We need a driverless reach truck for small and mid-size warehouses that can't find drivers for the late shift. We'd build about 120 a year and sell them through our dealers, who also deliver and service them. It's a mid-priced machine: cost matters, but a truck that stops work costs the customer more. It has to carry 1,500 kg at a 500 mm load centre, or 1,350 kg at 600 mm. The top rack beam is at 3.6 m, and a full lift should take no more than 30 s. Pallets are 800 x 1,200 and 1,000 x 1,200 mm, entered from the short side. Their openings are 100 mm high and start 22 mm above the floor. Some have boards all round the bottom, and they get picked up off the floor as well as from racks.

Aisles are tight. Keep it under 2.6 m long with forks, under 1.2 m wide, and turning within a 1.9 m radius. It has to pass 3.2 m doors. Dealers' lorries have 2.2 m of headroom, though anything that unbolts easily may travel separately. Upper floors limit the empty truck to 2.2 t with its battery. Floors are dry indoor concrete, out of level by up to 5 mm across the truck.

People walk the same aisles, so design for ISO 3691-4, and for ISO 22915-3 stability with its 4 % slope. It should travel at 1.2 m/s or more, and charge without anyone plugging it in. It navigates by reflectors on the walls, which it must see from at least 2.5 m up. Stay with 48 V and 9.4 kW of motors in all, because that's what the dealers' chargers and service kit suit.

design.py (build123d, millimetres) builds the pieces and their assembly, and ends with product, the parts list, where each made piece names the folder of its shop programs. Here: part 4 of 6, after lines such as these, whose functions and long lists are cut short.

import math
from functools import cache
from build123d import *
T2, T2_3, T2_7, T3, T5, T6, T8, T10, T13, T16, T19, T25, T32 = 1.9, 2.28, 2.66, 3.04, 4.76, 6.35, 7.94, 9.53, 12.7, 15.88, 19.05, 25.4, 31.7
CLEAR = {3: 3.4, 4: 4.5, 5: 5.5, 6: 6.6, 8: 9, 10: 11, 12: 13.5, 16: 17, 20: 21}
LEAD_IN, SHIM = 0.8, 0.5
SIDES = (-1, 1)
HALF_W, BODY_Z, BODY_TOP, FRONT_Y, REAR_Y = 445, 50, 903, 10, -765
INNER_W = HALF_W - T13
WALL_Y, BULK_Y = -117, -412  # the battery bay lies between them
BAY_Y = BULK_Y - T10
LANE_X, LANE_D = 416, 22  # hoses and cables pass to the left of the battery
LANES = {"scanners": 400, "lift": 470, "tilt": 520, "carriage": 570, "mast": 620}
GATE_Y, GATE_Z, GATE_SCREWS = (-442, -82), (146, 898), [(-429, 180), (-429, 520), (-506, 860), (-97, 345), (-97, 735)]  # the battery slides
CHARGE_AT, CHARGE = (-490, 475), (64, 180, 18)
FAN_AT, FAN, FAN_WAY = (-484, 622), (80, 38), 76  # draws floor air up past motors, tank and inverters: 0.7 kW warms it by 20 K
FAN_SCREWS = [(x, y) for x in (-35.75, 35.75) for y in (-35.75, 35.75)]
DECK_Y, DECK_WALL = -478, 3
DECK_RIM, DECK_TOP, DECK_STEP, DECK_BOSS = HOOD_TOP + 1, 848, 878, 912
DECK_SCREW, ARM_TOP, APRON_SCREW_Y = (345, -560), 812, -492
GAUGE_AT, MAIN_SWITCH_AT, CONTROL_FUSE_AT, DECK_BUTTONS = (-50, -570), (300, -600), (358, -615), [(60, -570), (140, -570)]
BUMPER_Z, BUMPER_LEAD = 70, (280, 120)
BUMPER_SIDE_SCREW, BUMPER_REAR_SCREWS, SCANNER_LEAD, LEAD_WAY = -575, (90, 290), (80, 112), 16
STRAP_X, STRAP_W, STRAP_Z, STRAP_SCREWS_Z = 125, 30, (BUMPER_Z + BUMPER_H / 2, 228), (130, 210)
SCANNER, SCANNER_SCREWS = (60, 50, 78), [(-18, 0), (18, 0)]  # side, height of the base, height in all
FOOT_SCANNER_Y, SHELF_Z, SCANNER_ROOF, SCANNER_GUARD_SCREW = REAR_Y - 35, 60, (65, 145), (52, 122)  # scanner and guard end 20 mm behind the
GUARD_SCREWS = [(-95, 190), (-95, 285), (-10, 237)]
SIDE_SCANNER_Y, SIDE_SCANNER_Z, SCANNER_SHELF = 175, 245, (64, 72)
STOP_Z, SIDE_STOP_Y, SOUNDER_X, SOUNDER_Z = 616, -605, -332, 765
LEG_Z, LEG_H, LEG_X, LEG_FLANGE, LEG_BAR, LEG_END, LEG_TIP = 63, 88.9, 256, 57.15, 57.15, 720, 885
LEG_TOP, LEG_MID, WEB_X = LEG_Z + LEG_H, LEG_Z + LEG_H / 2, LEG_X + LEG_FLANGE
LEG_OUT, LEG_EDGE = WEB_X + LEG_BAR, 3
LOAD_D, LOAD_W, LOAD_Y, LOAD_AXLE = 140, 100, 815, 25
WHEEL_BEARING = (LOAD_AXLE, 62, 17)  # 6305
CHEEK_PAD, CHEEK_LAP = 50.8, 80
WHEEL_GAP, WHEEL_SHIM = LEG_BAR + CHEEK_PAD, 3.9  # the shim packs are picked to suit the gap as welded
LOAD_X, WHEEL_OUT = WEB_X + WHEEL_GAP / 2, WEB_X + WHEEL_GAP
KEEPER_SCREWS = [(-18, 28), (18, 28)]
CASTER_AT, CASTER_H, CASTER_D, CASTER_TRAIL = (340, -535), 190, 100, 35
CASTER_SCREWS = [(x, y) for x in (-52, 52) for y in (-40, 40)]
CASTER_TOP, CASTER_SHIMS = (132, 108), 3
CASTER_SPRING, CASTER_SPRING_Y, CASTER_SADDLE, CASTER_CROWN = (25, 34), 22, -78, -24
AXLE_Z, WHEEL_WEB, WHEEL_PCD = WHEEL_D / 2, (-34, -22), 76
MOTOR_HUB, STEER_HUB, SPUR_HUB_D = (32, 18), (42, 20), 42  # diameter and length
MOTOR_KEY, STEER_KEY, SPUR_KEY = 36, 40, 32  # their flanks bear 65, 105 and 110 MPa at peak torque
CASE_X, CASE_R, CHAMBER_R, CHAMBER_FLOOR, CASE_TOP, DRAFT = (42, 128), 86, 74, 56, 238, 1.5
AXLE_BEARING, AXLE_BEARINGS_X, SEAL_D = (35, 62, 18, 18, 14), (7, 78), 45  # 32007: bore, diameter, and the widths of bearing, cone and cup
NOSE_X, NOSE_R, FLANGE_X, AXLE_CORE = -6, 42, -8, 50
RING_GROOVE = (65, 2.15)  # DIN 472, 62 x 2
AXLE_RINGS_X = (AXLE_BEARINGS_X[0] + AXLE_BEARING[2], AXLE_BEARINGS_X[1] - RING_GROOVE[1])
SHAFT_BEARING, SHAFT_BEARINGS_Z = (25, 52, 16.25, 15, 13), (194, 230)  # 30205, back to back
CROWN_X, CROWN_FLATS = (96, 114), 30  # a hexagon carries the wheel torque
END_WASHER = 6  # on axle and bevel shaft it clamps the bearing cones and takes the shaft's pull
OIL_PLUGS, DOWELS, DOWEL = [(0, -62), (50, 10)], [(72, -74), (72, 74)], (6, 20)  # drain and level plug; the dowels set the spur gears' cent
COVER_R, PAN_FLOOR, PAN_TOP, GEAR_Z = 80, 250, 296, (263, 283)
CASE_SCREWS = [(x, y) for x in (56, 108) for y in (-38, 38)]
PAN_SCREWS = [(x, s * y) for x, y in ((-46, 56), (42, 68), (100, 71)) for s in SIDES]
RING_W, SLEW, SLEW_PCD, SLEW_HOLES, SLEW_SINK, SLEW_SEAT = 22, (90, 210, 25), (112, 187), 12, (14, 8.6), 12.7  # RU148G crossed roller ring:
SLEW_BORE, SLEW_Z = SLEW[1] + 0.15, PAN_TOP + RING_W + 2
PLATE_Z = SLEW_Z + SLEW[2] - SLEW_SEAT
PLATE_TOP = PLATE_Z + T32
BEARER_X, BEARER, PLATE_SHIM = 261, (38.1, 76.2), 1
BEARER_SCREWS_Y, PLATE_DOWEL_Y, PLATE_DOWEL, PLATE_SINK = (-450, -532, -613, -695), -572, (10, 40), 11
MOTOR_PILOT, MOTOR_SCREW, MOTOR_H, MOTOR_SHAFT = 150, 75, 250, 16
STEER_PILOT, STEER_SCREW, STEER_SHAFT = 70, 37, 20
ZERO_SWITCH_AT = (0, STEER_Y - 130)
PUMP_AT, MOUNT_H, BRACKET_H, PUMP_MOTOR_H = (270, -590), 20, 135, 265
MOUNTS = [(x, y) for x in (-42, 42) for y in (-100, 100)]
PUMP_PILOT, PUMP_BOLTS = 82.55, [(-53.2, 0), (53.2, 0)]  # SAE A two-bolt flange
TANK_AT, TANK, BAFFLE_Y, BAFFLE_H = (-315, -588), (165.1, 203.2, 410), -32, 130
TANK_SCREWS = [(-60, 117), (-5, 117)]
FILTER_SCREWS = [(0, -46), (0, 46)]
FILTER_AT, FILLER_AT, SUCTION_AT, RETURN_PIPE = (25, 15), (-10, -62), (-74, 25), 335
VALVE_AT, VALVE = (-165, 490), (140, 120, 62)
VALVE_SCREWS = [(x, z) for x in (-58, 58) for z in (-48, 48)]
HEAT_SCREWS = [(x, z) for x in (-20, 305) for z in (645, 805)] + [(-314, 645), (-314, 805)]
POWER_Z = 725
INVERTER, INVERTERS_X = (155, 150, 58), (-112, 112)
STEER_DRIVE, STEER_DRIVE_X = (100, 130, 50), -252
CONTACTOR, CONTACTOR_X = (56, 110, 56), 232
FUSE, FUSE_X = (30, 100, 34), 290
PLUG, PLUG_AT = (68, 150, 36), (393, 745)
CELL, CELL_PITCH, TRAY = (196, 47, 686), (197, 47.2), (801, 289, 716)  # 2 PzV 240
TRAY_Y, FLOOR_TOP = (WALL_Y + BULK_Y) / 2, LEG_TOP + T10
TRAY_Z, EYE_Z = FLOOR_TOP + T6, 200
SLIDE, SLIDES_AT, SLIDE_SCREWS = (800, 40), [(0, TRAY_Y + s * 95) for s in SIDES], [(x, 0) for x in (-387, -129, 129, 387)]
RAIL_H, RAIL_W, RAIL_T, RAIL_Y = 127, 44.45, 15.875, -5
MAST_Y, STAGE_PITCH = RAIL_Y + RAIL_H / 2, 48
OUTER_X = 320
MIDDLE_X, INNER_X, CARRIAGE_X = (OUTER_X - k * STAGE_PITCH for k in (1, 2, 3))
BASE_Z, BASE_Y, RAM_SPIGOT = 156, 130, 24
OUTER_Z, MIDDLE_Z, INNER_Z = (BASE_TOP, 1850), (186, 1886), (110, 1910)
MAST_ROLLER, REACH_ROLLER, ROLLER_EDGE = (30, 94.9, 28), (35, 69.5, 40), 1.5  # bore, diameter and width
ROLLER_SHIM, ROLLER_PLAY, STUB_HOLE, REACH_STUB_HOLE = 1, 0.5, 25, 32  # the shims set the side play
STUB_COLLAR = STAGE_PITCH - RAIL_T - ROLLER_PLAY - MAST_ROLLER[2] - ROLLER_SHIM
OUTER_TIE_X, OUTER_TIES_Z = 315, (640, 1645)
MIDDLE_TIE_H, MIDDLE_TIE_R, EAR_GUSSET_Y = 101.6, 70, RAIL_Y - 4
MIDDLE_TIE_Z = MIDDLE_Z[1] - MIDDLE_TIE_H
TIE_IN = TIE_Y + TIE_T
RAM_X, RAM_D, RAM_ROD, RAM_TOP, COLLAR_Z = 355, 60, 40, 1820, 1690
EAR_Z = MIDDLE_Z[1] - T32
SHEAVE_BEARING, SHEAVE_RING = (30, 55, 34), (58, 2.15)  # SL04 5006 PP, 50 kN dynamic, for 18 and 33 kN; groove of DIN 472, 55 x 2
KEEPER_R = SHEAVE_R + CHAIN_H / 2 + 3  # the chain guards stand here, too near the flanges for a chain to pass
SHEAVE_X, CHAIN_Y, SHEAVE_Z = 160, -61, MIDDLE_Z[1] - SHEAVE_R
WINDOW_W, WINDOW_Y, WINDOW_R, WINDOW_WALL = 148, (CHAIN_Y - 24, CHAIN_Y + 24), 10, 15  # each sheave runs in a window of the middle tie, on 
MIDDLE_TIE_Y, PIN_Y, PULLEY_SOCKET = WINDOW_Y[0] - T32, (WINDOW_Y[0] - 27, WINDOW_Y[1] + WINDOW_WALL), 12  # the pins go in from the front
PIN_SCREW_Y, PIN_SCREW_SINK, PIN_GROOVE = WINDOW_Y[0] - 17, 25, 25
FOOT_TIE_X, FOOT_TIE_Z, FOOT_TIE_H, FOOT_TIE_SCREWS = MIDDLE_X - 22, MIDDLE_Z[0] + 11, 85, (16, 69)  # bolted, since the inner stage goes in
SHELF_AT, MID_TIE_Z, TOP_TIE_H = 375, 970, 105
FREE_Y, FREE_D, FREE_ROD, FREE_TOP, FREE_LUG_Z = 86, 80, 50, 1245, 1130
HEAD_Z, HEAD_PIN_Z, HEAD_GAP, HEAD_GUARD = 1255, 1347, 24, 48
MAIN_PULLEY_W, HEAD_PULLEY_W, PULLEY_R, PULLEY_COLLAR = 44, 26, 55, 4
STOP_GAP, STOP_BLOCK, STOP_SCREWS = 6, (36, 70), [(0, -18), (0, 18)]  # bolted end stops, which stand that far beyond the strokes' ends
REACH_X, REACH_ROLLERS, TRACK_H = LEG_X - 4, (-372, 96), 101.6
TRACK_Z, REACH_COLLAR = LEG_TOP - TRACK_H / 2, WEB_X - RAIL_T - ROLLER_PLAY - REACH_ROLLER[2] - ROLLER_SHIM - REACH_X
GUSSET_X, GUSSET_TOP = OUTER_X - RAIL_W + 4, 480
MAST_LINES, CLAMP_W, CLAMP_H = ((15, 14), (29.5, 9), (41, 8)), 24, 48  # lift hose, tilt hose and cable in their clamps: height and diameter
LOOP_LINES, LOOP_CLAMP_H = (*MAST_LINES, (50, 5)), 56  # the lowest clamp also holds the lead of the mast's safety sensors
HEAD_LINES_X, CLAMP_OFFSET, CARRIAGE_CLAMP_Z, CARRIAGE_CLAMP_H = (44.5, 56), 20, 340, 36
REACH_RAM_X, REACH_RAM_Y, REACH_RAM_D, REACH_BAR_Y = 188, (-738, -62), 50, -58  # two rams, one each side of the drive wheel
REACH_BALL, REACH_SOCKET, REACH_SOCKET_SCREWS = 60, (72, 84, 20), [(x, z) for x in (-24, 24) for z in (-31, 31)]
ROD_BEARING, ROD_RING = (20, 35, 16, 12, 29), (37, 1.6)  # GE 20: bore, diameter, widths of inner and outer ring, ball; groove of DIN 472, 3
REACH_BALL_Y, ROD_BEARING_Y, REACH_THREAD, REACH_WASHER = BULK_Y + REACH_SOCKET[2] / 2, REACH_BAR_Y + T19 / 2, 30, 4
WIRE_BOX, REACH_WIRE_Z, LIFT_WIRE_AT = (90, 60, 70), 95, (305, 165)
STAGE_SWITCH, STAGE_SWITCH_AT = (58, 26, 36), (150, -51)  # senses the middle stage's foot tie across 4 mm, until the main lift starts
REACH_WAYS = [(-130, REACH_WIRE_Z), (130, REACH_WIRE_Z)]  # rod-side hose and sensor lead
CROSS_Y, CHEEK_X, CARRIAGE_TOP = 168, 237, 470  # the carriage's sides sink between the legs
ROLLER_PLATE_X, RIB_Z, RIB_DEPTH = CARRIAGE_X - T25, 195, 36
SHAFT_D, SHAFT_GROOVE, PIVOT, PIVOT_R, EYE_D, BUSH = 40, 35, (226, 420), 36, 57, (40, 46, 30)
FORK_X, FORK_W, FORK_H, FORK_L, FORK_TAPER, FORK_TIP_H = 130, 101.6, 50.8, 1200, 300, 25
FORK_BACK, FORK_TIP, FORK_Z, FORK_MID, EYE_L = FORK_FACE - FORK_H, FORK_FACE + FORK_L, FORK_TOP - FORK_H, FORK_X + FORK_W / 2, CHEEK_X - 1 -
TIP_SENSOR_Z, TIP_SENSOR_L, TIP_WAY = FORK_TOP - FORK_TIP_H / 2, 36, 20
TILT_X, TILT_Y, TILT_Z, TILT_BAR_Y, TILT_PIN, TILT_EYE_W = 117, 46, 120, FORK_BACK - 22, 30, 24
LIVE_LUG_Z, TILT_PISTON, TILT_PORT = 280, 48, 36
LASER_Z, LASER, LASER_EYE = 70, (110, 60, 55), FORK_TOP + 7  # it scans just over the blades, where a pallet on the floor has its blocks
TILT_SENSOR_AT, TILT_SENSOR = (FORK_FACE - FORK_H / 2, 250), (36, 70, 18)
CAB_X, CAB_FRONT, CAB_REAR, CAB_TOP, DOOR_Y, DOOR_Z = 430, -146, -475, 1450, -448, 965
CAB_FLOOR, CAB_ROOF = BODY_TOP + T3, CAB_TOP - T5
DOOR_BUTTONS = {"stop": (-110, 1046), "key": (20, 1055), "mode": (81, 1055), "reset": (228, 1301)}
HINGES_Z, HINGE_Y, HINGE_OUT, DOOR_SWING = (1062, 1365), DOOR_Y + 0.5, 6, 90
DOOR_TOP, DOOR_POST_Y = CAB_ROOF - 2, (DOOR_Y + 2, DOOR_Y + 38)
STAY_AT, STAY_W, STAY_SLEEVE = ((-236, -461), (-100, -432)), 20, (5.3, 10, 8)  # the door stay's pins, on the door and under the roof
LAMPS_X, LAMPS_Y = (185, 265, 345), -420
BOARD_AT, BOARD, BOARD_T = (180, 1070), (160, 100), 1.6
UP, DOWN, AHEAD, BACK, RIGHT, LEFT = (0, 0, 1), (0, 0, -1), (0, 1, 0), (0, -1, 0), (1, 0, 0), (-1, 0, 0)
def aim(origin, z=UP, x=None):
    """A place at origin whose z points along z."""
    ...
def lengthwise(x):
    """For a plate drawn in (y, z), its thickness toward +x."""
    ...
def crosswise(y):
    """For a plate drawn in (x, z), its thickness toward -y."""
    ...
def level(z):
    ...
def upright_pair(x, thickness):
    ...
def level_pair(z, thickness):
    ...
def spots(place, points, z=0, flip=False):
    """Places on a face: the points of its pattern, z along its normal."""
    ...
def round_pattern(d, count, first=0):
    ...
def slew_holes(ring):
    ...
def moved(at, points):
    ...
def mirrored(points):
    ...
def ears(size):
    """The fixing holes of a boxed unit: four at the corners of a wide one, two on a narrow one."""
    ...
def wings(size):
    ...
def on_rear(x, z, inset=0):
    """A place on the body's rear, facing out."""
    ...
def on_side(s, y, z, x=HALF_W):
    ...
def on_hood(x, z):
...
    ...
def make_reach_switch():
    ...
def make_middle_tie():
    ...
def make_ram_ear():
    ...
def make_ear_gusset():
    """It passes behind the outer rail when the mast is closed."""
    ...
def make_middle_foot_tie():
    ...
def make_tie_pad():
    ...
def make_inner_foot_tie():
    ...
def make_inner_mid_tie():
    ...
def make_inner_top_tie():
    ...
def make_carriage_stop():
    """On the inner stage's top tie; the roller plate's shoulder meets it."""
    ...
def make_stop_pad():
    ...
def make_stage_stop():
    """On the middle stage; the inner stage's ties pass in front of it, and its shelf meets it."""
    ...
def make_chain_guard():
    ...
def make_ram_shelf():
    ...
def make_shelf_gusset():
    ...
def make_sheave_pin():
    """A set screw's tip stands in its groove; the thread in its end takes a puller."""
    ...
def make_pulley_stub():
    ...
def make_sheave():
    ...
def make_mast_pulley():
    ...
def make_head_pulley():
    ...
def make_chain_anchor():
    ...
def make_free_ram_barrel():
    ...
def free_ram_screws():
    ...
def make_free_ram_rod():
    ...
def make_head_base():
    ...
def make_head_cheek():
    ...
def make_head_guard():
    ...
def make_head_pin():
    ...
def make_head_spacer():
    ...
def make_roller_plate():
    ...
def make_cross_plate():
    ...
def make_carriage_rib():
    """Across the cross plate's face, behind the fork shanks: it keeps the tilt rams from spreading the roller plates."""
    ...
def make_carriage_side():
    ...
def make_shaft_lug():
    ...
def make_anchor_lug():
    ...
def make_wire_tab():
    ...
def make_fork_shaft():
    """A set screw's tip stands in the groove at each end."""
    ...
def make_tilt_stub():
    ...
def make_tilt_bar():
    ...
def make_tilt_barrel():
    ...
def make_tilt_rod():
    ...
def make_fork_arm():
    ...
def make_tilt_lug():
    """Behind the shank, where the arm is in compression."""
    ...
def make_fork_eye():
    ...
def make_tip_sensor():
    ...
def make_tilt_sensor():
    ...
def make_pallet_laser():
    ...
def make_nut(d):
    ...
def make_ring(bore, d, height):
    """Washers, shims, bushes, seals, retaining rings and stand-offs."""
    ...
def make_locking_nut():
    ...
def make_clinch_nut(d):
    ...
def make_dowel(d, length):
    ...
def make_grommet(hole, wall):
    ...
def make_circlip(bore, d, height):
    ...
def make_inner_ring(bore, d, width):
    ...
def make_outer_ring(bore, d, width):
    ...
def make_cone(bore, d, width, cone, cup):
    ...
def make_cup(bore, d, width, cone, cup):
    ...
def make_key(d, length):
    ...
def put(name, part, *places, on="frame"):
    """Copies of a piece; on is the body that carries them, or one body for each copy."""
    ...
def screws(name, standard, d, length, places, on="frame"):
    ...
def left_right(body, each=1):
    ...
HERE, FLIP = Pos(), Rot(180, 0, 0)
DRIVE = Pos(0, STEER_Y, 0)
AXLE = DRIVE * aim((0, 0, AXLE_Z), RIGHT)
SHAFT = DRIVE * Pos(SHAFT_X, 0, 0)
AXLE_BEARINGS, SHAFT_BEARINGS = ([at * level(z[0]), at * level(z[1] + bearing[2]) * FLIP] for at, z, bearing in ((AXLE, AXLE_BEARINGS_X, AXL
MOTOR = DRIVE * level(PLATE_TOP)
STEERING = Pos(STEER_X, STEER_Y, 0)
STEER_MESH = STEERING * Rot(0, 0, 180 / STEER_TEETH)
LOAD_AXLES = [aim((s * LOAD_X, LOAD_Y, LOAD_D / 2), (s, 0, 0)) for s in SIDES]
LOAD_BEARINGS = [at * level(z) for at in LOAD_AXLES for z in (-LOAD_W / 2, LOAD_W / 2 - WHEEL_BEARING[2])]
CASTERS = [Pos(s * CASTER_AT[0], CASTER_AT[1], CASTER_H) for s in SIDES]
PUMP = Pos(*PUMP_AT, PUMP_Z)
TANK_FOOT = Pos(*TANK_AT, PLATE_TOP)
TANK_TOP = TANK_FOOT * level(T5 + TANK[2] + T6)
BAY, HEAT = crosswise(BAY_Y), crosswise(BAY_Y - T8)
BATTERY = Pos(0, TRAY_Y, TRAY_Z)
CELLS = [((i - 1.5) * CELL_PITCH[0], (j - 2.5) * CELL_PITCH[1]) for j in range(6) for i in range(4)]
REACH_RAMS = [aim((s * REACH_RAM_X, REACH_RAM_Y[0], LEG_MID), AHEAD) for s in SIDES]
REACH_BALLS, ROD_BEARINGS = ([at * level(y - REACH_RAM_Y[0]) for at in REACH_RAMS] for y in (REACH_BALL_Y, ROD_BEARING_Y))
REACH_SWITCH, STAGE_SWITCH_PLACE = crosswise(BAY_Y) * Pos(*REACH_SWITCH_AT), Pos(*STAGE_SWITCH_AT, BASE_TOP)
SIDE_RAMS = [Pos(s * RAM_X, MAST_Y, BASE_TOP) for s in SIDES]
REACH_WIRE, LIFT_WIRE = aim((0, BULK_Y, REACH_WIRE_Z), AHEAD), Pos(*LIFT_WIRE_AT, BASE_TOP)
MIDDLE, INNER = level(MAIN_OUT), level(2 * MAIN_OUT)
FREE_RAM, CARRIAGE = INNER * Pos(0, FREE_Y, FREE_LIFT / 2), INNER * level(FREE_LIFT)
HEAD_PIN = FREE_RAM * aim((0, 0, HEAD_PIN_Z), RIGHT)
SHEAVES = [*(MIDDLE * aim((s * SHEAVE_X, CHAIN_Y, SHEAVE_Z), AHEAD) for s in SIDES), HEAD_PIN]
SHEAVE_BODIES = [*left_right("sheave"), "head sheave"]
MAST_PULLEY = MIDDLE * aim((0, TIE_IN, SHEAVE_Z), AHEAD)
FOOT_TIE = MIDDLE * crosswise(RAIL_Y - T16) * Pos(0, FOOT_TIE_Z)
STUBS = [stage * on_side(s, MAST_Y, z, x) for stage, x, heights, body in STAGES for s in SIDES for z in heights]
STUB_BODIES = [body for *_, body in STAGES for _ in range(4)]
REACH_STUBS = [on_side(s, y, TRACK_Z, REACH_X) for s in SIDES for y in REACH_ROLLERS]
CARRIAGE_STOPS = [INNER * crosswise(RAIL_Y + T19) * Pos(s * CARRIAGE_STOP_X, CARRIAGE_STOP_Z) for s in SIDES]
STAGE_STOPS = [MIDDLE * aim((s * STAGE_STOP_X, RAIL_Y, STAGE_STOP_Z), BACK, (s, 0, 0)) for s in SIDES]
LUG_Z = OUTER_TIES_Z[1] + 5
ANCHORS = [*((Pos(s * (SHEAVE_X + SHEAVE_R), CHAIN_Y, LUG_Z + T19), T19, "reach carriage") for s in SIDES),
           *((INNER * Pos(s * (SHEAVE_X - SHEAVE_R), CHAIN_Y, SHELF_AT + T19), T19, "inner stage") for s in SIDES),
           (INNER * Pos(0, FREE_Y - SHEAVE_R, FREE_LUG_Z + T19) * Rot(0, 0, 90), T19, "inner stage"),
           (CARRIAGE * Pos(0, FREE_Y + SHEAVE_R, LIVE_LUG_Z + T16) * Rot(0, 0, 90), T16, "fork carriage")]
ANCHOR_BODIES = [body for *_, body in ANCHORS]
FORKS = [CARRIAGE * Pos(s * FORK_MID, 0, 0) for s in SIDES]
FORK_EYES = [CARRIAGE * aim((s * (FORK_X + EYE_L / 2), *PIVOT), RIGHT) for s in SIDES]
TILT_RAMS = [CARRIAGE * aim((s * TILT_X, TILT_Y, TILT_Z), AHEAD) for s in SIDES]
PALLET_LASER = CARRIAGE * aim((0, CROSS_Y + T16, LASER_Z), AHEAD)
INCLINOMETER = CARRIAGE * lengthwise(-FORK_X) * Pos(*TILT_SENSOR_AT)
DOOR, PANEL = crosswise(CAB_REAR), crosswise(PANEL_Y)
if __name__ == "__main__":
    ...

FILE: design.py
    STOPS = [(DOOR * Pos(*DOOR_BUTTONS["stop"]), T2), (on_hood(0, STOP_Z), T2_3), *((on_side(s, SIDE_STOP_Y, STOP_Z, INNER_W), T2_3) for s in SIDES)]
    CONTROLS = {"Key switch": (DOOR * Pos(*DOOR_BUTTONS["key"]), T2), "Selector": (DOOR * Pos(*DOOR_BUTTONS["mode"]), T2), "Push button": (DOOR * Pos(*DOOR_BUTTONS["reset"]), T2),
                "Sounder": (on_hood(SOUNDER_X, SOUNDER_Z), T2_3), "Control fuse": (Pos(*CONTROL_FUSE_AT, DECK_STEP), DECK_WALL), "Charge gauge": (Pos(*GAUGE_AT, DECK_BOSS), DECK_WALL),
                **{f"{colour} lamp": (Pos(x, LAMPS_Y, CAB_TOP), T5) for colour, x in zip(("Blue", "Green", "Red"), LAMPS_X)},
                **{f"Deck button-{k + 1}": (Pos(*at, DECK_BOSS), DECK_WALL) for k, at in enumerate(DECK_BUTTONS)}}
    SIDE_SCANNERS = [Pos(s * (HALF_W + T5 / 2), SIDE_SCANNER_Y, SIDE_SCANNER_Z) * FLIP for s in SIDES]
    FOOT_SCANNER, MAIN_SWITCH = Pos(0, FOOT_SCANNER_Y, SHELF_Z), Pos(*MAIN_SWITCH_AT, DECK_STEP)
    BOARD_PLACE = PANEL * Pos(*BOARD_AT, 8 - T2_7)
    CLAMPS, LOOP_CLAMP = [level(OUTER_TIES_Z[1]) * clamp_places()[0], INNER * Pos(PULLEY_R - CLAMP_OFFSET, RAIL_Y - T25 / 2, SHELF_AT + T19)], level(OUTER_TIES_Z[0]) * clamp_places()[1]
    CLAMP_BODIES, CARRIAGE_CLAMP = ["reach carriage", "inner stage"], CARRIAGE * aim((HEAD_LINES_X[1] + CLAMP_OFFSET, CROSS_Y, CARRIAGE_CLAMP_Z), BACK, LEFT)
    HINGES, CATCHES = ([aim((s * CAB_X, 0, z), (s, 0, 0)) for z in HINGES_Z] for s in SIDES)
    DOOR_PIN, ROOF_PIN = (Pos(*at, z) * FLIP for at, z in zip(STAY_AT, (DOOR_TOP, CAB_ROOF)))
    STAY = aim((*STAY_AT[0], DOOR_TOP - 6), UP, Vector(STAY_AT[1]) - Vector(STAY_AT[0]))
    CONTROL_BODIES = ["door"] + ["frame"] * 3 + ["door"] * 3 + ["frame"] * 8
    CHARGER, FAN_PLACE, PRESSURE_SENSOR = on_side(1, *CHARGE_AT), on_side(1, *FAN_AT, INNER_W), BAY * Pos(*VALVE_AT) * pressure_port()
    SPUR_TOP, STEER_LOW = GEAR_Z[1], PAN_TOP + 1

    assembly = Compound(children=[
        *put("Battery floor", make_battery_floor(), level(LEG_TOP)),  # Battery floor
        *put("Left side plate", make_left_side_plate(), lengthwise(-HALF_W)),  # Left side plate
        *put("Right side plate", make_right_side_plate(), lengthwise(INNER_W)),  # Right side plate
        *put("Skirt", make_skirt(), HERE),  # Skirt
        *put("Bulkhead", make_bulkhead(), crosswise(BULK_Y)),  # Bulkhead
        *put("Front wall", make_front_wall(), crosswise(WALL_Y + T10)),  # Front wall
        *put("Battery stop", make_battery_stop(), level_pair(FLOOR_TOP, T19)[0]),  # Battery stop
        *put("Ledge", make_ledge(), *level_pair(BODY_TOP - T13, T13)),  # Ledge
        *put("Plate bearer", make_plate_bearer(), *(aim((s * BEARER_X, BAY_Y, PLATE_Z - PLATE_SHIM - BEARER[1] / 2), BACK, (s, 0, 0)) for s in SIDES)),  # Plate bearer
        *put("Plate shim", make_ring(CLEAR[10], 30, PLATE_SHIM), *spots(HERE, plate_screws(), PLATE_Z - PLATE_SHIM)),  # Plate shim
        *put("Drive plate", make_drive_plate(), level(PLATE_Z)),  # Drive plate
        *screws("Plate screw", "ISO4762", 10, 40, spots(HERE, plate_screws(), PLATE_TOP - PLATE_SINK)),  # Plate screw
        *put("Plate dowel", make_dowel(*PLATE_DOWEL), *spots(HERE, mirrored([(BEARER_X, PLATE_DOWEL_Y)]), PLATE_Z - PLATE_DOWEL[1] / 2)),  # Plate dowel
        *put("Caster plate", make_caster_plate(), *level_pair(CASTER_H + CASTER_SHIMS * T3, T19)),  # Caster plate
        *put("Deck arm", make_deck_arm(), *upright_pair(DECK_SCREW[0] - T13 / 2, T13)),  # Deck arm
        *put("Leg channel", make_leg_channel(), *(aim((s * WEB_X, BULK_Y, TRACK_Z), AHEAD, (0, 0, -s)) for s in SIDES)),  # Leg channel
        *put("Leg bar", make_leg_bar(), *(aim((s * (WEB_X + LEG_BAR / 2), BULK_Y, LEG_MID), AHEAD) for s in SIDES)),  # Leg bar
        *put("Cheek pad", make_cheek_pad(), *(aim((s * (LEG_OUT + CHEEK_PAD / 2), LEG_END, LEG_MID), BACK, (s, 0, 0)) for s in SIDES)),  # Cheek pad
        *put("Leg gusset", make_leg_gusset(), *level_pair(LEG_MID, T10)),  # Leg gusset
        *put("Inner cheek", make_inner_cheek(), *upright_pair(WEB_X - T13, T13)),  # Inner cheek
        *put("Outer cheek", make_outer_cheek(), *upright_pair(WHEEL_OUT, T13)),  # Outer cheek
        *put("Wheel roof", make_wheel_roof(), *level_pair(LEG_TOP - T6, T6)),  # Wheel roof

        *put("Load wheel", make_load_wheel(), *LOAD_AXLES, on=left_right("load wheel")),  # Load wheel
        *put("Wheel bearing outer", make_outer_ring(*WHEEL_BEARING), *LOAD_BEARINGS, on=left_right("load wheel", 2)),  # Wheel bearing outer
        *put("Wheel bearing inner", make_inner_ring(*WHEEL_BEARING), *LOAD_BEARINGS),  # Wheel bearing inner
        *put("Wheel spacer", make_wheel_spacer(), *(at * level(WHEEL_BEARING[2] - LOAD_W / 2) for at in LOAD_AXLES)),  # Wheel spacer
        *put("Wheel shim", make_ring(25.1, 35, WHEEL_SHIM), *(at * level(z) for at in LOAD_AXLES for z in (-LOAD_W / 2 - WHEEL_SHIM, LOAD_W / 2))),  # Wheel shim
        *put("Load axle", make_load_axle(), *(at * level(-WHEEL_GAP / 2 - T13) for at in LOAD_AXLES)),  # Load axle
        *put("Axle keeper", make_axle_keeper(), *(lengthwise(x) * Pos(LOAD_Y, LOAD_D / 2) for x in (-WHEEL_OUT - T13 - T5, WHEEL_OUT + T13))),  # Axle keeper
        *screws("Keeper screw", "ISO7380", 6, 16, [on_side(s, y, z, WHEEL_OUT + T13 + T5) for s in SIDES for y, z in moved((LOAD_Y, LOAD_D / 2), KEEPER_SCREWS)]),  # Keeper screw
        *put("Caster shim", make_caster_shim(), *(at * level(k * T3) for at in CASTERS for k in range(CASTER_SHIMS))),  # Caster shim
        *put("Caster top", make_caster_top(), *CASTERS),  # Caster top
        *put("Caster fork", make_caster_fork(), *CASTERS, on=left_right("caster")),  # Caster fork
        *put("Caster arm", make_caster_arm(), *CASTERS, on=left_right("caster arm")),  # Caster arm
        *put("Caster spring", make_ring(*CASTER_SPRING, CASTER_CROWN - CASTER_SADDLE), *(at * Pos(0, CASTER_SPRING_Y, CASTER_SADDLE) for at in CASTERS), on=left_right("caster")),  # Caster spring
        *put("Caster wheel", make_caster_wheel(), *(at * aim((0, CASTER_TRAIL, CASTER_D / 2 - CASTER_H), RIGHT) for at in CASTERS), on=left_right("caster wheel")),  # Caster wheel
        *screws("Caster screw", "ISO4762", 8, 30, [place for at in CASTERS for place in spots(at, CASTER_SCREWS, -6, True)]),  # Caster screw

        *put("Gear case", make_gear_case(), DRIVE * lengthwise(0), on="drive unit"),  # Gear case
        *put("Case cover", make_case_cover(), AXLE * level(CASE_X[1]), on="drive unit"),  # Case cover
        *screws("Cover screw", "ISO7380", 6, 16, spots(AXLE, round_pattern(2 * COVER_R, 6, 30), CASE_X[1] + T5), "drive unit"),  # Cover screw
        *put("Oil plug", make_oil_plug(), *spots(AXLE, OIL_PLUGS, CASE_X[1] + T5), on="drive unit"),  # Oil plug
        *put("Axle seal", make_ring(SEAL_D, AXLE_BEARING[1], 7), AXLE * level(NOSE_X), on="drive unit"),  # Axle seal
        *put("Axle bearing outer", make_cup(*AXLE_BEARING), *AXLE_BEARINGS, on="drive unit"),  # Axle bearing outer
        *put("Axle bearing inner", make_cone(*AXLE_BEARING), *AXLE_BEARINGS, on="drive wheel"),  # Axle bearing inner
        *put("Bore ring", make_circlip(55, RING_GROOVE[0] - 0.1, 2), AXLE * level(AXLE_RINGS_X[0]), AXLE * level(AXLE_BEARINGS_X[1] - 2), on="drive unit"),  # Bore ring
        *put("Drive axle", make_drive_axle(), AXLE, on="drive wheel"),  # Drive axle
        *put("Axle spacer", make_axle_spacer(), AXLE * level(AXLE_RINGS_X[0]), on="drive wheel"),  # Axle spacer
        *put("Crown shim", make_ring(35.1, 45, SHIM), AXLE * level(CROWN_X[0]), on="drive wheel"),  # Crown shim
        *put("Crown wheel", make_crown_wheel(), AXLE, on="drive wheel"),  # Crown wheel
        *put("Crown washer", make_ring(10.5, 40, END_WASHER), AXLE * level(CROWN_X[1]), on="drive wheel"),  # Crown washer
        *screws("Crown bolt", "ISO4017", 10, 20, [AXLE * level(CROWN_X[1] + END_WASHER)], "drive wheel"),  # Crown bolt
        *put("Drive wheel", make_drive_wheel(), AXLE, on="drive wheel"),  # Drive wheel
        *screws("Wheel bolt", "ISO4762", 10, 25, spots(AXLE, round_pattern(WHEEL_PCD, 5), WHEEL_WEB[0], True), "drive wheel"),  # Wheel bolt
        *put("Bevel pinion", make_bevel_pinion(), SHAFT, on="bevel shaft"),  # Bevel pinion
        *put("Pinion shim", make_ring(25.1, 35, SHIM), SHAFT * level(SHAFT_BEARINGS_Z[0] - SHIM), on="bevel shaft"),  # Pinion shim
        *put("Shaft bearing outer", make_cup(*SHAFT_BEARING), *SHAFT_BEARINGS, on="drive unit"),  # Shaft bearing outer
        *put("Shaft bearing inner", make_cone(*SHAFT_BEARING), *SHAFT_BEARINGS, on="bevel shaft"),  # Shaft bearing inner
        *put("Inner spacer", make_inner_spacer(), SHAFT * level(SHAFT_BEARINGS_Z[0] + SHAFT_BEARING[3]), on="bevel shaft"),  # Inner spacer
        *put("Outer spacer", make_outer_spacer(), SHAFT * level(SHAFT_BEARINGS_Z[0] + SHAFT_BEARING[2]), on="drive unit"),  # Outer spacer
        *put("Spur key", make_key(SHAFT_BEARING[0], SPUR_KEY), SHAFT * level(SPUR_TOP - 2.5 - SPUR_KEY / 2), on="bevel shaft"),  # Spur key
        *put("Spur wheel", make_spur_wheel(), SHAFT * level(GEAR_Z[0]), on="bevel shaft"),  # Spur wheel
        *put("Spur washer", make_ring(8.4, 35, END_WASHER), SHAFT * level(SPUR_TOP), on="bevel shaft"),  # Spur washer
        *screws("Spur bolt", "ISO4017", 8, 20, [SHAFT * level(SPUR_TOP + END_WASHER)], "bevel shaft"),  # Spur bolt
        *put("Gear pan", make_gear_pan(), DRIVE, on="drive unit"),  # Gear pan
        *screws("Case screw", "ISO4762", 10, 30, spots(DRIVE, CASE_SCREWS, PAN_FLOOR), "drive unit"),  # Case screw
        *put("Pan dowel", make_dowel(*DOWEL), *spots(DRIVE, DOWELS, PAN_TOP - DOWEL[1] / 2), on="drive unit"),  # Pan dowel
        *put("Ring gear", make_ring_gear(), DRIVE * level(PAN_TOP), on="drive unit"),  # Ring gear
        *screws("Pan screw", "ISO4762", 10, 30, spots(DRIVE, PAN_SCREWS, PAN_TOP + RING_W - 11), "drive unit"),  # Pan screw
        *put("Slewing inner ring", make_slewing_inner_ring(), DRIVE * level(SLEW_Z), on="drive unit"),  # Slewing inner ring
        *put("Slewing outer ring", make_slewing_outer_ring(), DRIVE * level(SLEW_Z)),  # Slewing outer ring
        *screws("Inner ring screw", "ISO4762", 8, 30, spots(DRIVE, slew_holes(0), SLEW_Z + SLEW[2] - SLEW_SINK[1]), "drive unit"),  # Inner ring screw
        *screws("Outer ring screw", "ISO4762", 8, 30, spots(DRIVE, slew_holes(1), SLEW_Z + SLEW_SINK[1], True)),  # Outer ring screw
        *put("Traction stator", make_traction_stator(), MOTOR),  # Traction stator
        *put("Traction end shield", make_traction_end_shield(), MOTOR),  # Traction end shield
        *put("Traction brake", make_traction_brake(), MOTOR),  # Traction brake
        *put("Traction rotor", make_traction_rotor(), MOTOR, on="rotor"),  # Traction rotor
        *put("Motor key", make_key(MOTOR_SHAFT, MOTOR_KEY), DRIVE * level(SPUR_TOP + MOTOR_HUB[1] - 0.5 - MOTOR_KEY / 2), on="rotor"),  # Motor key
        *put("Motor pinion", make_motor_pinion(), DRIVE * level(SPUR_TOP) * FLIP, on="rotor"),  # Motor pinion
        *put("Motor washer", make_ring(5.3, 24, 2), DRIVE * level(GEAR_Z[0] - 2), on="rotor"),  # Motor washer
        *screws("Pinion bolt", "ISO4017", 5, 16, [DRIVE * level(GEAR_Z[0] - 2) * FLIP], "rotor"),  # Pinion bolt
        *screws("Motor screw", "ISO4762", 10, 30, spots(MOTOR, round_pattern(2 * MOTOR_SCREW * math.sqrt(2), 4, 45), 12)),  # Motor screw
        *put("Steering motor", make_steering_motor(), STEERING * level(PLATE_TOP)),  # Steering motor
        *put("Steering shaft", make_steering_shaft(), STEER_MESH * level(PLATE_TOP), on="steering pinion"),  # Steering shaft
        *put("Steering key", make_key(STEER_SHAFT, STEER_KEY), STEER_MESH * level(STEER_LOW + RING_W + STEER_HUB[1] - 0.5 - STEER_KEY / 2), on="steering pinion"),  # Steering key
        *put("Steering pinion", make_steering_pinion(), STEER_MESH * level(STEER_LOW + RING_W) * FLIP, on="steering pinion"),  # Steering pinion
        *put("Steering washer", make_ring(6.4, 28, 3), STEERING * level(STEER_LOW - 3), on="steering pinion"),  # Steering washer
        *screws("Steering bolt", "ISO4017", 6, 16, [STEERING * level(STEER_LOW - 3) * FLIP], "steering pinion"),  # Steering bolt
        *screws("Steering motor screw", "ISO4762", 8, 25, spots(STEERING, round_pattern(2 * STEER_SCREW * math.sqrt(2), 4, 45), PLATE_TOP + 10)),  # Steering motor screw
        *put("Centre switch", make_centre_switch(), Pos(*ZERO_SWITCH_AT, PLATE_TOP)),  # Centre switch
        *put("Switch nut", make_nut(12), Pos(*ZERO_SWITCH_AT, PLATE_TOP), REACH_SWITCH),  # Switch nut

        *put("Rubber mount", make_rubber_mount(), *spots(level(PLATE_TOP), moved(PUMP_AT, MOUNTS))),  # Rubber mount
        *put("Pump bracket", make_pump_bracket(), PUMP * level(-BRACKET_H)),  # Pump bracket
        *screws("Mount bolt", "ISO4017", 8, 12, spots(PUMP, MOUNTS, T5 - BRACKET_H)),  # Mount bolt
        *put("Pump motor", make_pump_motor(), PUMP),  # Pump motor
        *put("Pump end shield", make_pump_end_shield(), PUMP),  # Pump end shield
        *put("Gear pump", make_gear_pump(), PUMP * level(-T5)),  # Gear pump
        *screws("Pump screw", "ISO4762", 10, 35, spots(PUMP, PUMP_BOLTS, -T5 - 14, True)),  # Pump screw
        *put("Tank base", make_tank_base(), TANK_FOOT),  # Tank base
        *put("Tank body", make_tank_body(), TANK_FOOT * level(T5)),  # Tank body
        *put("Tank baffle", make_tank_baffle(), TANK_FOOT * level(T5) * crosswise(BAFFLE_Y)),  # Tank baffle
        *put("Tank lid", make_tank_lid(), TANK_TOP * level(-T6)),  # Tank lid
        *put("Suction boss", make_suction_boss(), TANK_FOOT * level(T5) * aim((TANK[0] / 2, *SUCTION_AT), RIGHT)),  # Suction boss
        *put("Return filter", make_return_filter(), TANK_TOP * Pos(*FILTER_AT)),  # Return filter
        *screws("Filter screw", "ISO4762", 6, 16, spots(TANK_TOP, moved(FILTER_AT, FILTER_SCREWS), 8)),  # Filter screw
        *put("Filler cap", make_filler_cap(), TANK_TOP * Pos(*FILLER_AT)),  # Filler cap
        *screws("Tank screw", "ISO4762", 8, 20, spots(TANK_FOOT, TANK_SCREWS, T5)),  # Tank screw
        *put("Valve block", make_valve_block(), BAY * Pos(*VALVE_AT)),  # Valve block
        *screws("Valve screw", "ISO4762", 8, 70, spots(BAY, moved(VALVE_AT, VALVE_SCREWS), VALVE[2])),  # Valve screw
        *put("Pressure sensor", make_pressure_sensor(), PRESSURE_SENSOR),  # Pressure sensor
        *put("Heat plate", make_heat_plate(), BAY),  # Heat plate
        *screws("Heat plate screw", "ISO4762", 6, 16, spots(HEAT, HEAT_SCREWS)),  # Heat plate screw
        *put("Inverter", make_inverter(), *(HEAT * Pos(x, POWER_Z) for x in INVERTERS_X)),  # Inverter
        *put("Steering inverter", make_steering_inverter(), HEAT * Pos(STEER_DRIVE_X, POWER_Z)),  # Steering inverter
        *put("Contactor", make_contactor(), HEAT * Pos(CONTACTOR_X, POWER_Z)),  # Contactor
        *put("Main fuse", make_main_fuse(), HEAT * Pos(FUSE_X, POWER_Z)),  # Main fuse
        *screws("Inverter screw", "ISO4762", 5, 12, [at for x, size in power_units() for at in spots(HEAT, moved((x, POWER_Z), ears(size)), 5)]),  # Inverter screw
        *put("Battery plug", make_battery_plug(), BAY * Pos(*PLUG_AT)),  # Battery plug
        *screws("Plug screw", "ISO4762", 6, 12, spots(BAY, moved(PLUG_AT, ears(PLUG)), 5)),  # Plug screw
        *put("Slide strip", make_slide_strip(), *spots(HERE, SLIDES_AT, FLOOR_TOP)),  # Slide strip
        *screws("Strip screw", "ISO10642", 4, 12, spots(HERE, slide_screws(), TRAY_Z - 1)),  # Strip screw
        *put("Tray shell", make_tray_shell(), BATTERY),  # Tray shell
        *put("Tray side", make_tray_side(), *(BATTERY * crosswise(y) for y in (T2_7 - TRAY[1] / 2, TRAY[1] / 2))),  # Tray side
        *put("Pulling eye", make_pulling_eye(), Pos(TRAY[0] / 2, TRAY_Y, EYE_Z)),  # Pulling eye
        *put("Cell", make_cell(), *spots(BATTERY, CELLS, T2_7)),  # Cell
        *put("Battery gate", make_battery_gate(), lengthwise(HALF_W)),  # Battery gate
        *put("Gate stop", make_gate_stop(), level(TRAY_Z + 10)),  # Gate stop
        *screws("Gate screw", "ISO7380", 8, 16, spots(lengthwise(HALF_W + T5), GATE_SCREWS)),  # Gate screw
        *put("Charge contacts", make_charge_contacts(), CHARGER),  # Charge contacts
        *screws("Contact screw", "ISO7380", 6, 16, spots(CHARGER, ears(CHARGE), 5)),  # Contact screw
        *put("Fan", make_fan(), FAN_PLACE),  # Fan
        *put("Fan guard", make_fan_guard(), FAN_PLACE * level(T13)),  # Fan guard
        *screws("Fan screw", "ISO7380", 4, 25, spots(FAN_PLACE, FAN_SCREWS, T13 + 1.6)),  # Fan screw
        *put("Lane grommet", make_grommet(LANE_D, T10), *(aim((-LANE_X, y, z), way) for y, way in ((WALL_Y + T10, AHEAD), (BAY_Y, BACK)) for z in LANES.values()), *spots(BAY, REACH_WAYS)),  # Lane grommet

        *put("Reach socket", make_reach_socket(), *REACH_BALLS),  # Reach socket

        *put("Reach barrel", make_reach_barrel(), *REACH_RAMS, on=left_right("reach barrel")),  # Reach barrel
        *put("Reach rod", make_reach_rod(), *REACH_RAMS, on=left_right("reach rod")),  # Reach rod
        *screws("Reach ram screw", "ISO4017", 10, 30, [place for at in REACH_BALLS for place in spots(at, REACH_SOCKET_SCREWS, REACH_SOCKET[2] / 2)]),  # Reach ram screw
        *put("Rod bearing outer", make_rod_bearing_outer(), *ROD_BEARINGS, on="reach carriage"),  # Rod bearing outer
        *put("Rod bearing inner", make_rod_bearing_inner(), *ROD_BEARINGS, on=left_right("reach rod")),  # Rod bearing inner
        *put("Rod ring", make_circlip(30.5, ROD_RING[0] - 0.1, 1.5), *(at * FLIP * level(ROD_BEARING[3] / 2) for at in ROD_BEARINGS), on="reach carriage"),  # Rod ring
        *put("Reach washer", make_ring(20.1, 28, REACH_WASHER), *(at * level(ROD_BEARING[2] / 2) for at in ROD_BEARINGS), on=left_right("reach rod")),  # Reach washer
        *put("Reach nut", make_locking_nut(), *(at * level(ROD_BEARING[2] / 2 + REACH_WASHER) for at in ROD_BEARINGS), on=left_right("reach rod")),  # Reach nut
        *put("Reach switch", make_reach_switch(), REACH_SWITCH),  # Reach switch
        *put("Stage switch", make_stage_switch(), STAGE_SWITCH_PLACE, on="reach carriage"),  # Stage switch
        *screws("Stage switch screw", "ISO4762", 5, 16, spots(STAGE_SWITCH_PLACE, wings(STAGE_SWITCH), 4), "reach carriage"),  # Stage switch screw
        *put("Wire sensor", make_wire_sensor(), REACH_WIRE, LIFT_WIRE, on=["frame", "reach carriage"]),  # Wire sensor
        *screws("Wire sensor screw", "ISO4762", 5, 12, [*spots(REACH_WIRE, wings(WIRE_BOX), 4), *spots(LIFT_WIRE, wings(WIRE_BOX), 4)], ["frame"] * 2 + ["reach carriage"] * 2),  # Wire sensor screw
        *put("Mast base", make_mast_base(), level(BASE_Z), on="reach carriage"),  # Mast base
        *put("Reach side", make_reach_side(), *upright_pair(REACH_X - T25, T25), on="reach carriage"),  # Reach side
        *put("Reach bar", make_reach_bar(), crosswise(REACH_BAR_Y + T19), on="reach carriage"),  # Reach bar
        *put("Outer rail", make_outer_rail(), *(aim((s * OUTER_X, MAST_Y, OUTER_Z[0]), UP, (0, s, 0)) for s in SIDES), on="reach carriage"),  # Outer rail
        *put("Mast gusset", make_mast_gusset(), *upright_pair(GUSSET_X, T16), on="reach carriage"),  # Mast gusset
        *put("Outer tie", make_outer_tie(), *map(level, OUTER_TIES_Z), on="reach carriage"),  # Outer tie
        *put("Chain lug", make_chain_lug(), *level_pair(LUG_Z, T19), on="reach carriage"),  # Chain lug
        *put("Ram collar", make_ram_collar(), *level_pair(COLLAR_Z, T10), on="reach carriage"),  # Ram collar
        *screws("Collar screw", "ISO4026", 5, 12, [aim((s * RAM_X, MAST_Y + RAM_D / 2 + 12, COLLAR_Z + T10 / 2), AHEAD) for s in SIDES], "reach carriage"),  # Collar screw
        *put("Roller stub", make_roller_stub(), *STUBS, on=STUB_BODIES),  # Roller stub
        *put("Roller shim", make_ring(MAST_ROLLER[0] + 0.1, 42, ROLLER_SHIM), *(at * level(STUB_COLLAR) for at in STUBS), on=STUB_BODIES),  # Roller shim
        *put("Mast roller", make_roller(*MAST_ROLLER), *(at * level(STUB_COLLAR + ROLLER_SHIM) for at in STUBS), on=STUB_BODIES),  # Mast roller
        *put("Reach stub", make_reach_stub(), *REACH_STUBS, on="reach carriage"),  # Reach stub
        *put("Reach shim", make_ring(REACH_ROLLER[0] + 0.1, 45, ROLLER_SHIM), *(at * level(REACH_COLLAR) for at in REACH_STUBS), on="reach carriage"),  # Reach shim
        *put("Reach roller", make_roller(*REACH_ROLLER), *(at * level(REACH_COLLAR + ROLLER_SHIM) for at in REACH_STUBS), on="reach carriage"),  # Reach roller
        *put("Mast clamp", make_mast_clamp(), *CLAMPS, on=CLAMP_BODIES),  # Mast clamp
        *screws("Mast clamp screw", "ISO4762", 6, 50, [at * level(CLAMP_H - 8) for at in CLAMPS], CLAMP_BODIES),  # Mast clamp screw
        *put("Loop clamp", make_loop_clamp(), LOOP_CLAMP, on="reach carriage"),  # Loop clamp
        *screws("Loop clamp screw", "ISO4762", 6, 60, [LOOP_CLAMP * level(LOOP_CLAMP_H - 8)], "reach carriage"),  # Loop clamp screw
        *put("Carriage clamp", make_carriage_clamp(), CARRIAGE_CLAMP, on="fork carriage"),  # Carriage clamp
        *screws("Carriage clamp screw", "ISO4762", 6, 40, [CARRIAGE_CLAMP * level(CARRIAGE_CLAMP_H - 8)], "fork carriage"),  # Carriage clamp screw
        *put("Side ram barrel", make_side_ram_barrel(), *SIDE_RAMS, on="reach carriage"),  # Side ram barrel
        *put("Ram tee", make_ram_tee(), *(at * ram_port() for at in SIDE_RAMS), on="reach carriage"),  # Ram tee
        *put("Side ram rod", make_side_ram_rod(), *(MIDDLE * at for at in SIDE_RAMS), on="middle stage"),  # Side ram rod
        *screws("Ram screw", "ISO7380", 10, 50, spots(MIDDLE, mirrored([(RAM_X, MAST_Y)]), MIDDLE_Z[1]), "middle stage"),  # Ram screw

        *put("Middle rail", make_middle_rail(), *(MIDDLE * aim((s * MIDDLE_X, MAST_Y, MIDDLE_Z[0]), UP, (0, s, 0)) for s in SIDES), on="middle stage"),  # Middle rail
        *put("Middle tie", make_middle_tie(), MIDDLE * level(MIDDLE_TIE_Z), on="middle stage"),  # Middle tie
        *put("Ram ear", make_ram_ear(), *(MIDDLE * at for at in level_pair(EAR_Z, T32)), on="middle stage"),  # Ram ear
        *put("Ear gusset", make_ear_gusset(), MIDDLE * aim((0, EAR_GUSSET_Y - T16, 0), AHEAD, LEFT), MIDDLE * crosswise(EAR_GUSSET_Y), on="middle stage"),  # Ear gusset
        *put("Tie pad", make_tie_pad(), *spots(FOOT_TIE, mirrored([(FOOT_TIE_X, 0)]), -T16), on="middle stage"),  # Tie pad
        *put("Middle foot tie", make_middle_foot_tie(), FOOT_TIE, on="middle stage"),  # Middle foot tie
        *screws("Foot tie screw", "ISO7380", 10, 25, spots(FOOT_TIE, mirrored([(FOOT_TIE_X, z) for z in FOOT_TIE_SCREWS]), T13), "middle stage"),  # Foot tie screw
        *put("Stop pad", make_stop_pad(), *STAGE_STOPS, on="middle stage"),  # Stop pad
        *put("Stage stop", make_stage_stop(), *(at * level(T16) for at in STAGE_STOPS), on="middle stage"),  # Stage stop
        *screws("Stage stop screw", "ISO7380", 10, 25, [place for at in STAGE_STOPS for place in spots(at, STOP_SCREWS, T16 + T13)], "middle stage"),  # Stage stop screw
        *put("Chain guard", make_chain_guard(), *(MIDDLE * at for at in upright_pair(SHEAVE_X - T10 / 2, T10)), on="middle stage"),  # Chain guard
        *put("Sheave pin", make_sheave_pin(), *(at * level(PIN_Y[0] - CHAIN_Y) for at in SHEAVES[:2]), on="middle stage"),  # Sheave pin
        *screws("Pin screw", "ISO4026", 8, 40, spots(MIDDLE, mirrored([(SHEAVE_X, PIN_SCREW_Y)]), SHEAVE_Z + PIN_GROOVE / 2 + 40), "middle stage"),  # Pin screw
        *put("Pulley stub", make_pulley_stub(), MAST_PULLEY * level(WINDOW_Y[0] - TIE_IN), on="middle stage"),  # Pulley stub
        *put("Mast pulley", make_mast_pulley(), MAST_PULLEY * level(PULLEY_COLLAR + 0.2), on="mast pulley"),  # Mast pulley
        *put("Sheave", make_sheave(), *SHEAVES, on=SHEAVE_BODIES),  # Sheave
        *put("Sheave bearing outer", make_outer_ring(*SHEAVE_BEARING), *(at * level(-SHEAVE_BEARING[2] / 2) for at in SHEAVES), on=SHEAVE_BODIES),  # Sheave bearing outer
        *put("Sheave bearing inner", make_inner_ring(*SHEAVE_BEARING), *(at * level(-SHEAVE_BEARING[2] / 2) for at in SHEAVES), on=["middle stage"] * 2 + ["free ram"]),  # Sheave bearing inner
        *put("Sheave ring", make_circlip(49, SHEAVE_RING[0] - 0.1, 2), *(at * level(SHEAVE_BEARING[2] / 2) for at in SHEAVES), on=SHEAVE_BODIES),  # Sheave ring
        *put("Head spacer", make_head_spacer(), *(at * level(z) for at in SHEAVES for z in (0.1 - HEAD_GAP, SHEAVE_BEARING[2] / 2)), on=["middle stage"] * 4 + ["free ram"] * 2),  # Head spacer
        *put("Shaft ring", make_circlip(28.6, 36.5, 1.5), MAST_PULLEY * level(PULLEY_COLLAR + MAIN_PULLEY_W + 0.4),
             HEAD_PIN * level(HEAD_GAP + T13 + HEAD_PULLEY_W + 0.4), *(CARRIAGE * aim((s * (TILT_X - TILT_EYE_W / 2 - gap), y, TILT_Z), (-s, 0, 0)) for y, gap in ((TILT_Y, 0.4), (TILT_BAR_Y, 0.2)) for s in SIDES),
             on=["middle stage", "free ram"] + ["fork carriage"] * 2 + ["forks"] * 2),  # Shaft ring
        *put("Chain anchor", make_chain_anchor(), *(at for at, *_ in ANCHORS), on=ANCHOR_BODIES),  # Chain anchor
        *put("Lock nut", make_nut(16), *(at for at, *_ in ANCHORS), on=ANCHOR_BODIES),  # Lock nut
        *put("Anchor nut", make_nut(16), *(at * level(-lug) * FLIP for at, lug, body in ANCHORS), on=ANCHOR_BODIES),  # Anchor nut

        *put("Inner rail", make_inner_rail(), *(INNER * aim((s * INNER_X, MAST_Y, INNER_Z[0]), UP, (0, s, 0)) for s in SIDES), on="inner stage"),  # Inner rail
        *put("Inner top tie", make_inner_top_tie(), INNER * crosswise(RAIL_Y) * Pos(0, INNER_Z[1] - TOP_TIE_H), on="inner stage"),  # Inner top tie
        *put("Carriage stop", make_carriage_stop(), *CARRIAGE_STOPS, on="inner stage"),  # Carriage stop
        *screws("Carriage stop screw", "ISO10642", 10, 30, [place for at in CARRIAGE_STOPS for place in spots(at, STOP_SCREWS, T19 + T13)], "inner stage"),  # Carriage stop screw
        *put("Inner mid tie", make_inner_mid_tie(), INNER * crosswise(RAIL_Y) * Pos(0, MID_TIE_Z - 40), on="inner stage"),  # Inner mid tie
        *put("Inner foot tie", make_inner_foot_tie(), INNER * crosswise(RAIL_Y) * Pos(0, SHELF_AT - 80), on="inner stage"),  # Inner foot tie
        *put("Ram shelf", make_ram_shelf(), INNER * level(SHELF_AT), on="inner stage"),  # Ram shelf
        *put("Shelf gusset", make_shelf_gusset(), INNER * lengthwise(-T19 / 2), on="inner stage"),  # Shelf gusset
        *put("Free ram barrel", make_free_ram_barrel(), INNER * Pos(0, FREE_Y, 0), on="inner stage"),  # Free ram barrel
        *screws("Free ram screw", "ISO4762", 10, 30, [INNER * Pos(0, FREE_Y - T13, 0) * at for at in free_ram_screws()], "inner stage"),  # Free ram screw
        *put("Free ram rod", make_free_ram_rod(), FREE_RAM, on="free ram"),  # Free ram rod
        *put("Head base", make_head_base(), FREE_RAM * level(HEAD_Z), on="free ram"),  # Head base
        *screws("Head screw", "ISO10642", 10, 35, [FREE_RAM * level(HEAD_Z + T16)], "free ram"),  # Head screw
        *put("Head cheek", make_head_cheek(), HEAD_PIN * level(-HEAD_GAP - T13), HEAD_PIN * level(HEAD_GAP), on="free ram"),  # Head cheek
        *put("Head guard", make_head_guard(), FREE_RAM * level(HEAD_PIN_Z + KEEPER_R), on="free ram"),  # Head guard
        *put("Head pin", make_head_pin(), HEAD_PIN * level(-HEAD_GAP - T13), on="free ram"),  # Head pin
        *put("Head pulley", make_head_pulley(), HEAD_PIN * level(HEAD_GAP + T13 + 0.2), on="head pulley"),  # Head pulley

        *put("Cross plate", make_cross_plate(), CARRIAGE * crosswise(CROSS_Y + T16), on="fork carriage"),  # Cross plate
        *put("Roller plate", make_roller_plate(), *(CARRIAGE * at for at in upright_pair(ROLLER_PLATE_X, T25)), on="fork carriage"),  # Roller plate
        *put("Carriage side", make_carriage_side(), *(CARRIAGE * at for at in upright_pair(CHEEK_X, T13)), on="fork carriage"),  # Carriage side
        *put("Carriage rib", make_carriage_rib(), CARRIAGE * level(RIB_Z), on="fork carriage"),  # Carriage rib
        *put("Shaft lug", make_shaft_lug(), *(CARRIAGE * at for at in upright_pair(FORK_X - 0.5 - T13, T13)), on="fork carriage"),  # Shaft lug
        *put("Anchor lug", make_anchor_lug(), CARRIAGE * level(LIVE_LUG_Z), on="fork carriage"),  # Anchor lug
        *put("Wire tab", make_wire_tab(), CARRIAGE * level(CARRIAGE_TOP - 120), on="fork carriage"),  # Wire tab
        *put("Tilt stub", make_tilt_stub(), *(CARRIAGE * aim((s * ROLLER_PLATE_X, TILT_Y, TILT_Z), (-s, 0, 0)) for s in SIDES), on="fork carriage"),  # Tilt stub
        *put("Fork shaft", make_fork_shaft(), CARRIAGE * aim((0, *PIVOT), RIGHT), on="fork carriage"),  # Fork shaft
        *screws("Shaft screw", "ISO4026", 6, 25, spots(CARRIAGE, mirrored([(CHEEK_X + T13 / 2, PIVOT[0])]), PIVOT[1] + SHAFT_GROOVE / 2 + 25), "fork carriage"),  # Shaft screw
        *put("Pallet laser", make_pallet_laser(), PALLET_LASER, on="fork carriage"),  # Pallet laser
        *screws("Laser screw", "ISO4762", 5, 16, spots(PALLET_LASER, wings(LASER), 4), "fork carriage"),  # Laser screw
        *put("Tilt barrel", make_tilt_barrel(), *TILT_RAMS, on=left_right("tilt barrel")),  # Tilt barrel
        *put("Tilt rod", make_tilt_rod(), *TILT_RAMS, on=left_right("tilt rod")),  # Tilt rod
        *put("Fork arm", make_fork_arm(), *FORKS, on="forks"),  # Fork arm
        *put("Tilt lug", make_tilt_lug(), *(CARRIAGE * at for at in upright_pair(FORK_X, T19)), on="forks"),  # Tilt lug
        *put("Fork eye", make_fork_eye(), *FORK_EYES, on="forks"),  # Fork eye
        *put("Fork bush", make_ring(*BUSH), *(at * level(z) for at in FORK_EYES for z in (-EYE_L / 2, EYE_L / 2 - BUSH[2])), on="forks"),  # Fork bush
        *put("Tilt bar", make_tilt_bar(), CARRIAGE * aim((0, TILT_BAR_Y, TILT_Z), RIGHT), on="forks"),  # Tilt bar
        *screws("Bar screw", "ISO4026", 6, 12, spots(CARRIAGE, mirrored([(FORK_X + T19 / 2, TILT_BAR_Y)]), TILT_Z - (TILT_PIN - 0.05) / 2 - 12, True), "forks"),  # Bar screw
        *put("Tip sensor", make_tip_sensor(), *(at * aim((0, FORK_TIP - 1, TIP_SENSOR_Z), AHEAD) for at in FORKS), on="forks"),  # Tip sensor
        *put("Tilt sensor", make_tilt_sensor(), INCLINOMETER, on="forks"),  # Tilt sensor
        *screws("Tilt sensor screw", "ISO4762", 5, 16, spots(INCLINOMETER, ears(TILT_SENSOR), 5), "forks"),  # Tilt sensor screw

        *put("Hood", make_hood(), HERE),  # Hood
        *put("Hood nut", make_clinch_nut(5), *(at * FLIP for at in hood_screws(INNER_W - T2_3))),  # Hood nut
        *screws("Hood screw", "ISO7380", 5, 20, hood_screws(HALF_W)),  # Hood screw
        *put("Apron", make_apron(), HERE),  # Apron
        *screws("Apron screw", "ISO7380", 6, 12, spots(HERE, mirrored([(DECK_SCREW[0], APRON_SCREW_Y)]), ARM_TOP + T2)),  # Apron screw
        *put("Deck", make_deck(), HERE),  # Deck
        *put("Deck washer", make_ring(6.4, 18, 1.6), *spots(HERE, mirrored([DECK_SCREW]), DECK_STEP)),  # Deck washer
        *screws("Deck screw", "ISO7380", 6, 16, spots(HERE, mirrored([DECK_SCREW]), DECK_STEP + 1.6)),  # Deck screw
        *put("Bumper", make_bumper(), level(BUMPER_Z) * Rot(0, 180, 0), level(BUMPER_Z)),  # Bumper
        *screws("Bumper screw", "ISO4762", 6, 12, [at * level(4) for s in SIDES for at in bumper_screws(s, BUMPER_Z)]),  # Bumper screw
        *put("Scanner guard", make_scanner_guard(), HERE),  # Scanner guard
        *screws("Scanner guard screw", "ISO7380", 6, 12, [on_rear(*at, -T3) for at in mirrored([SCANNER_GUARD_SCREW])]),  # Scanner guard screw
        *put("Bumper strap", make_bumper_strap(), *(on_rear(s * STRAP_X, 0) for s in SIDES)),  # Bumper strap
        *screws("Strap screw", "ISO7380", 6, 16, [on_rear(s * STRAP_X, z, -T5) for s in SIDES for z in STRAP_SCREWS_Z]),  # Strap screw
        *put("Skirt grommet", make_grommet(LEAD_WAY, T13), *skirt_ways()),  # Skirt grommet
        *put("Foot scanner", make_foot_scanner(), FOOT_SCANNER),  # Foot scanner
        *screws("Foot scanner screw", "ISO7380", 4, 10, spots(FOOT_SCANNER, SCANNER_SCREWS, -T3, True)),  # Foot scanner screw
        *put("Side guard", make_side_guard(), lengthwise(-HALF_W - T5)),  # Side guard
        *put("Right guard", make_right_guard(), lengthwise(HALF_W)),  # Right guard
        *put("Scanner shelf", make_scanner_shelf(), *(at * level(-T5) for at in SIDE_SCANNERS)),  # Scanner shelf
        *screws("Guard screw", "ISO7380", 8, 16, [on_side(s, y, z, HALF_W + T5) for s in SIDES for y, z in GUARD_SCREWS]),  # Guard screw
        *put("Side scanner", make_side_scanner(), *SIDE_SCANNERS),  # Side scanner
        *screws("Side scanner screw", "ISO7380", 4, 12, [place for at in SIDE_SCANNERS for place in spots(at, SCANNER_SCREWS, -T5, True)]),  # Side scanner screw
        *put("Stop collar", make_stop_collar(), *(at for at, sheet in STOPS), on=CONTROL_BODIES),  # Stop collar
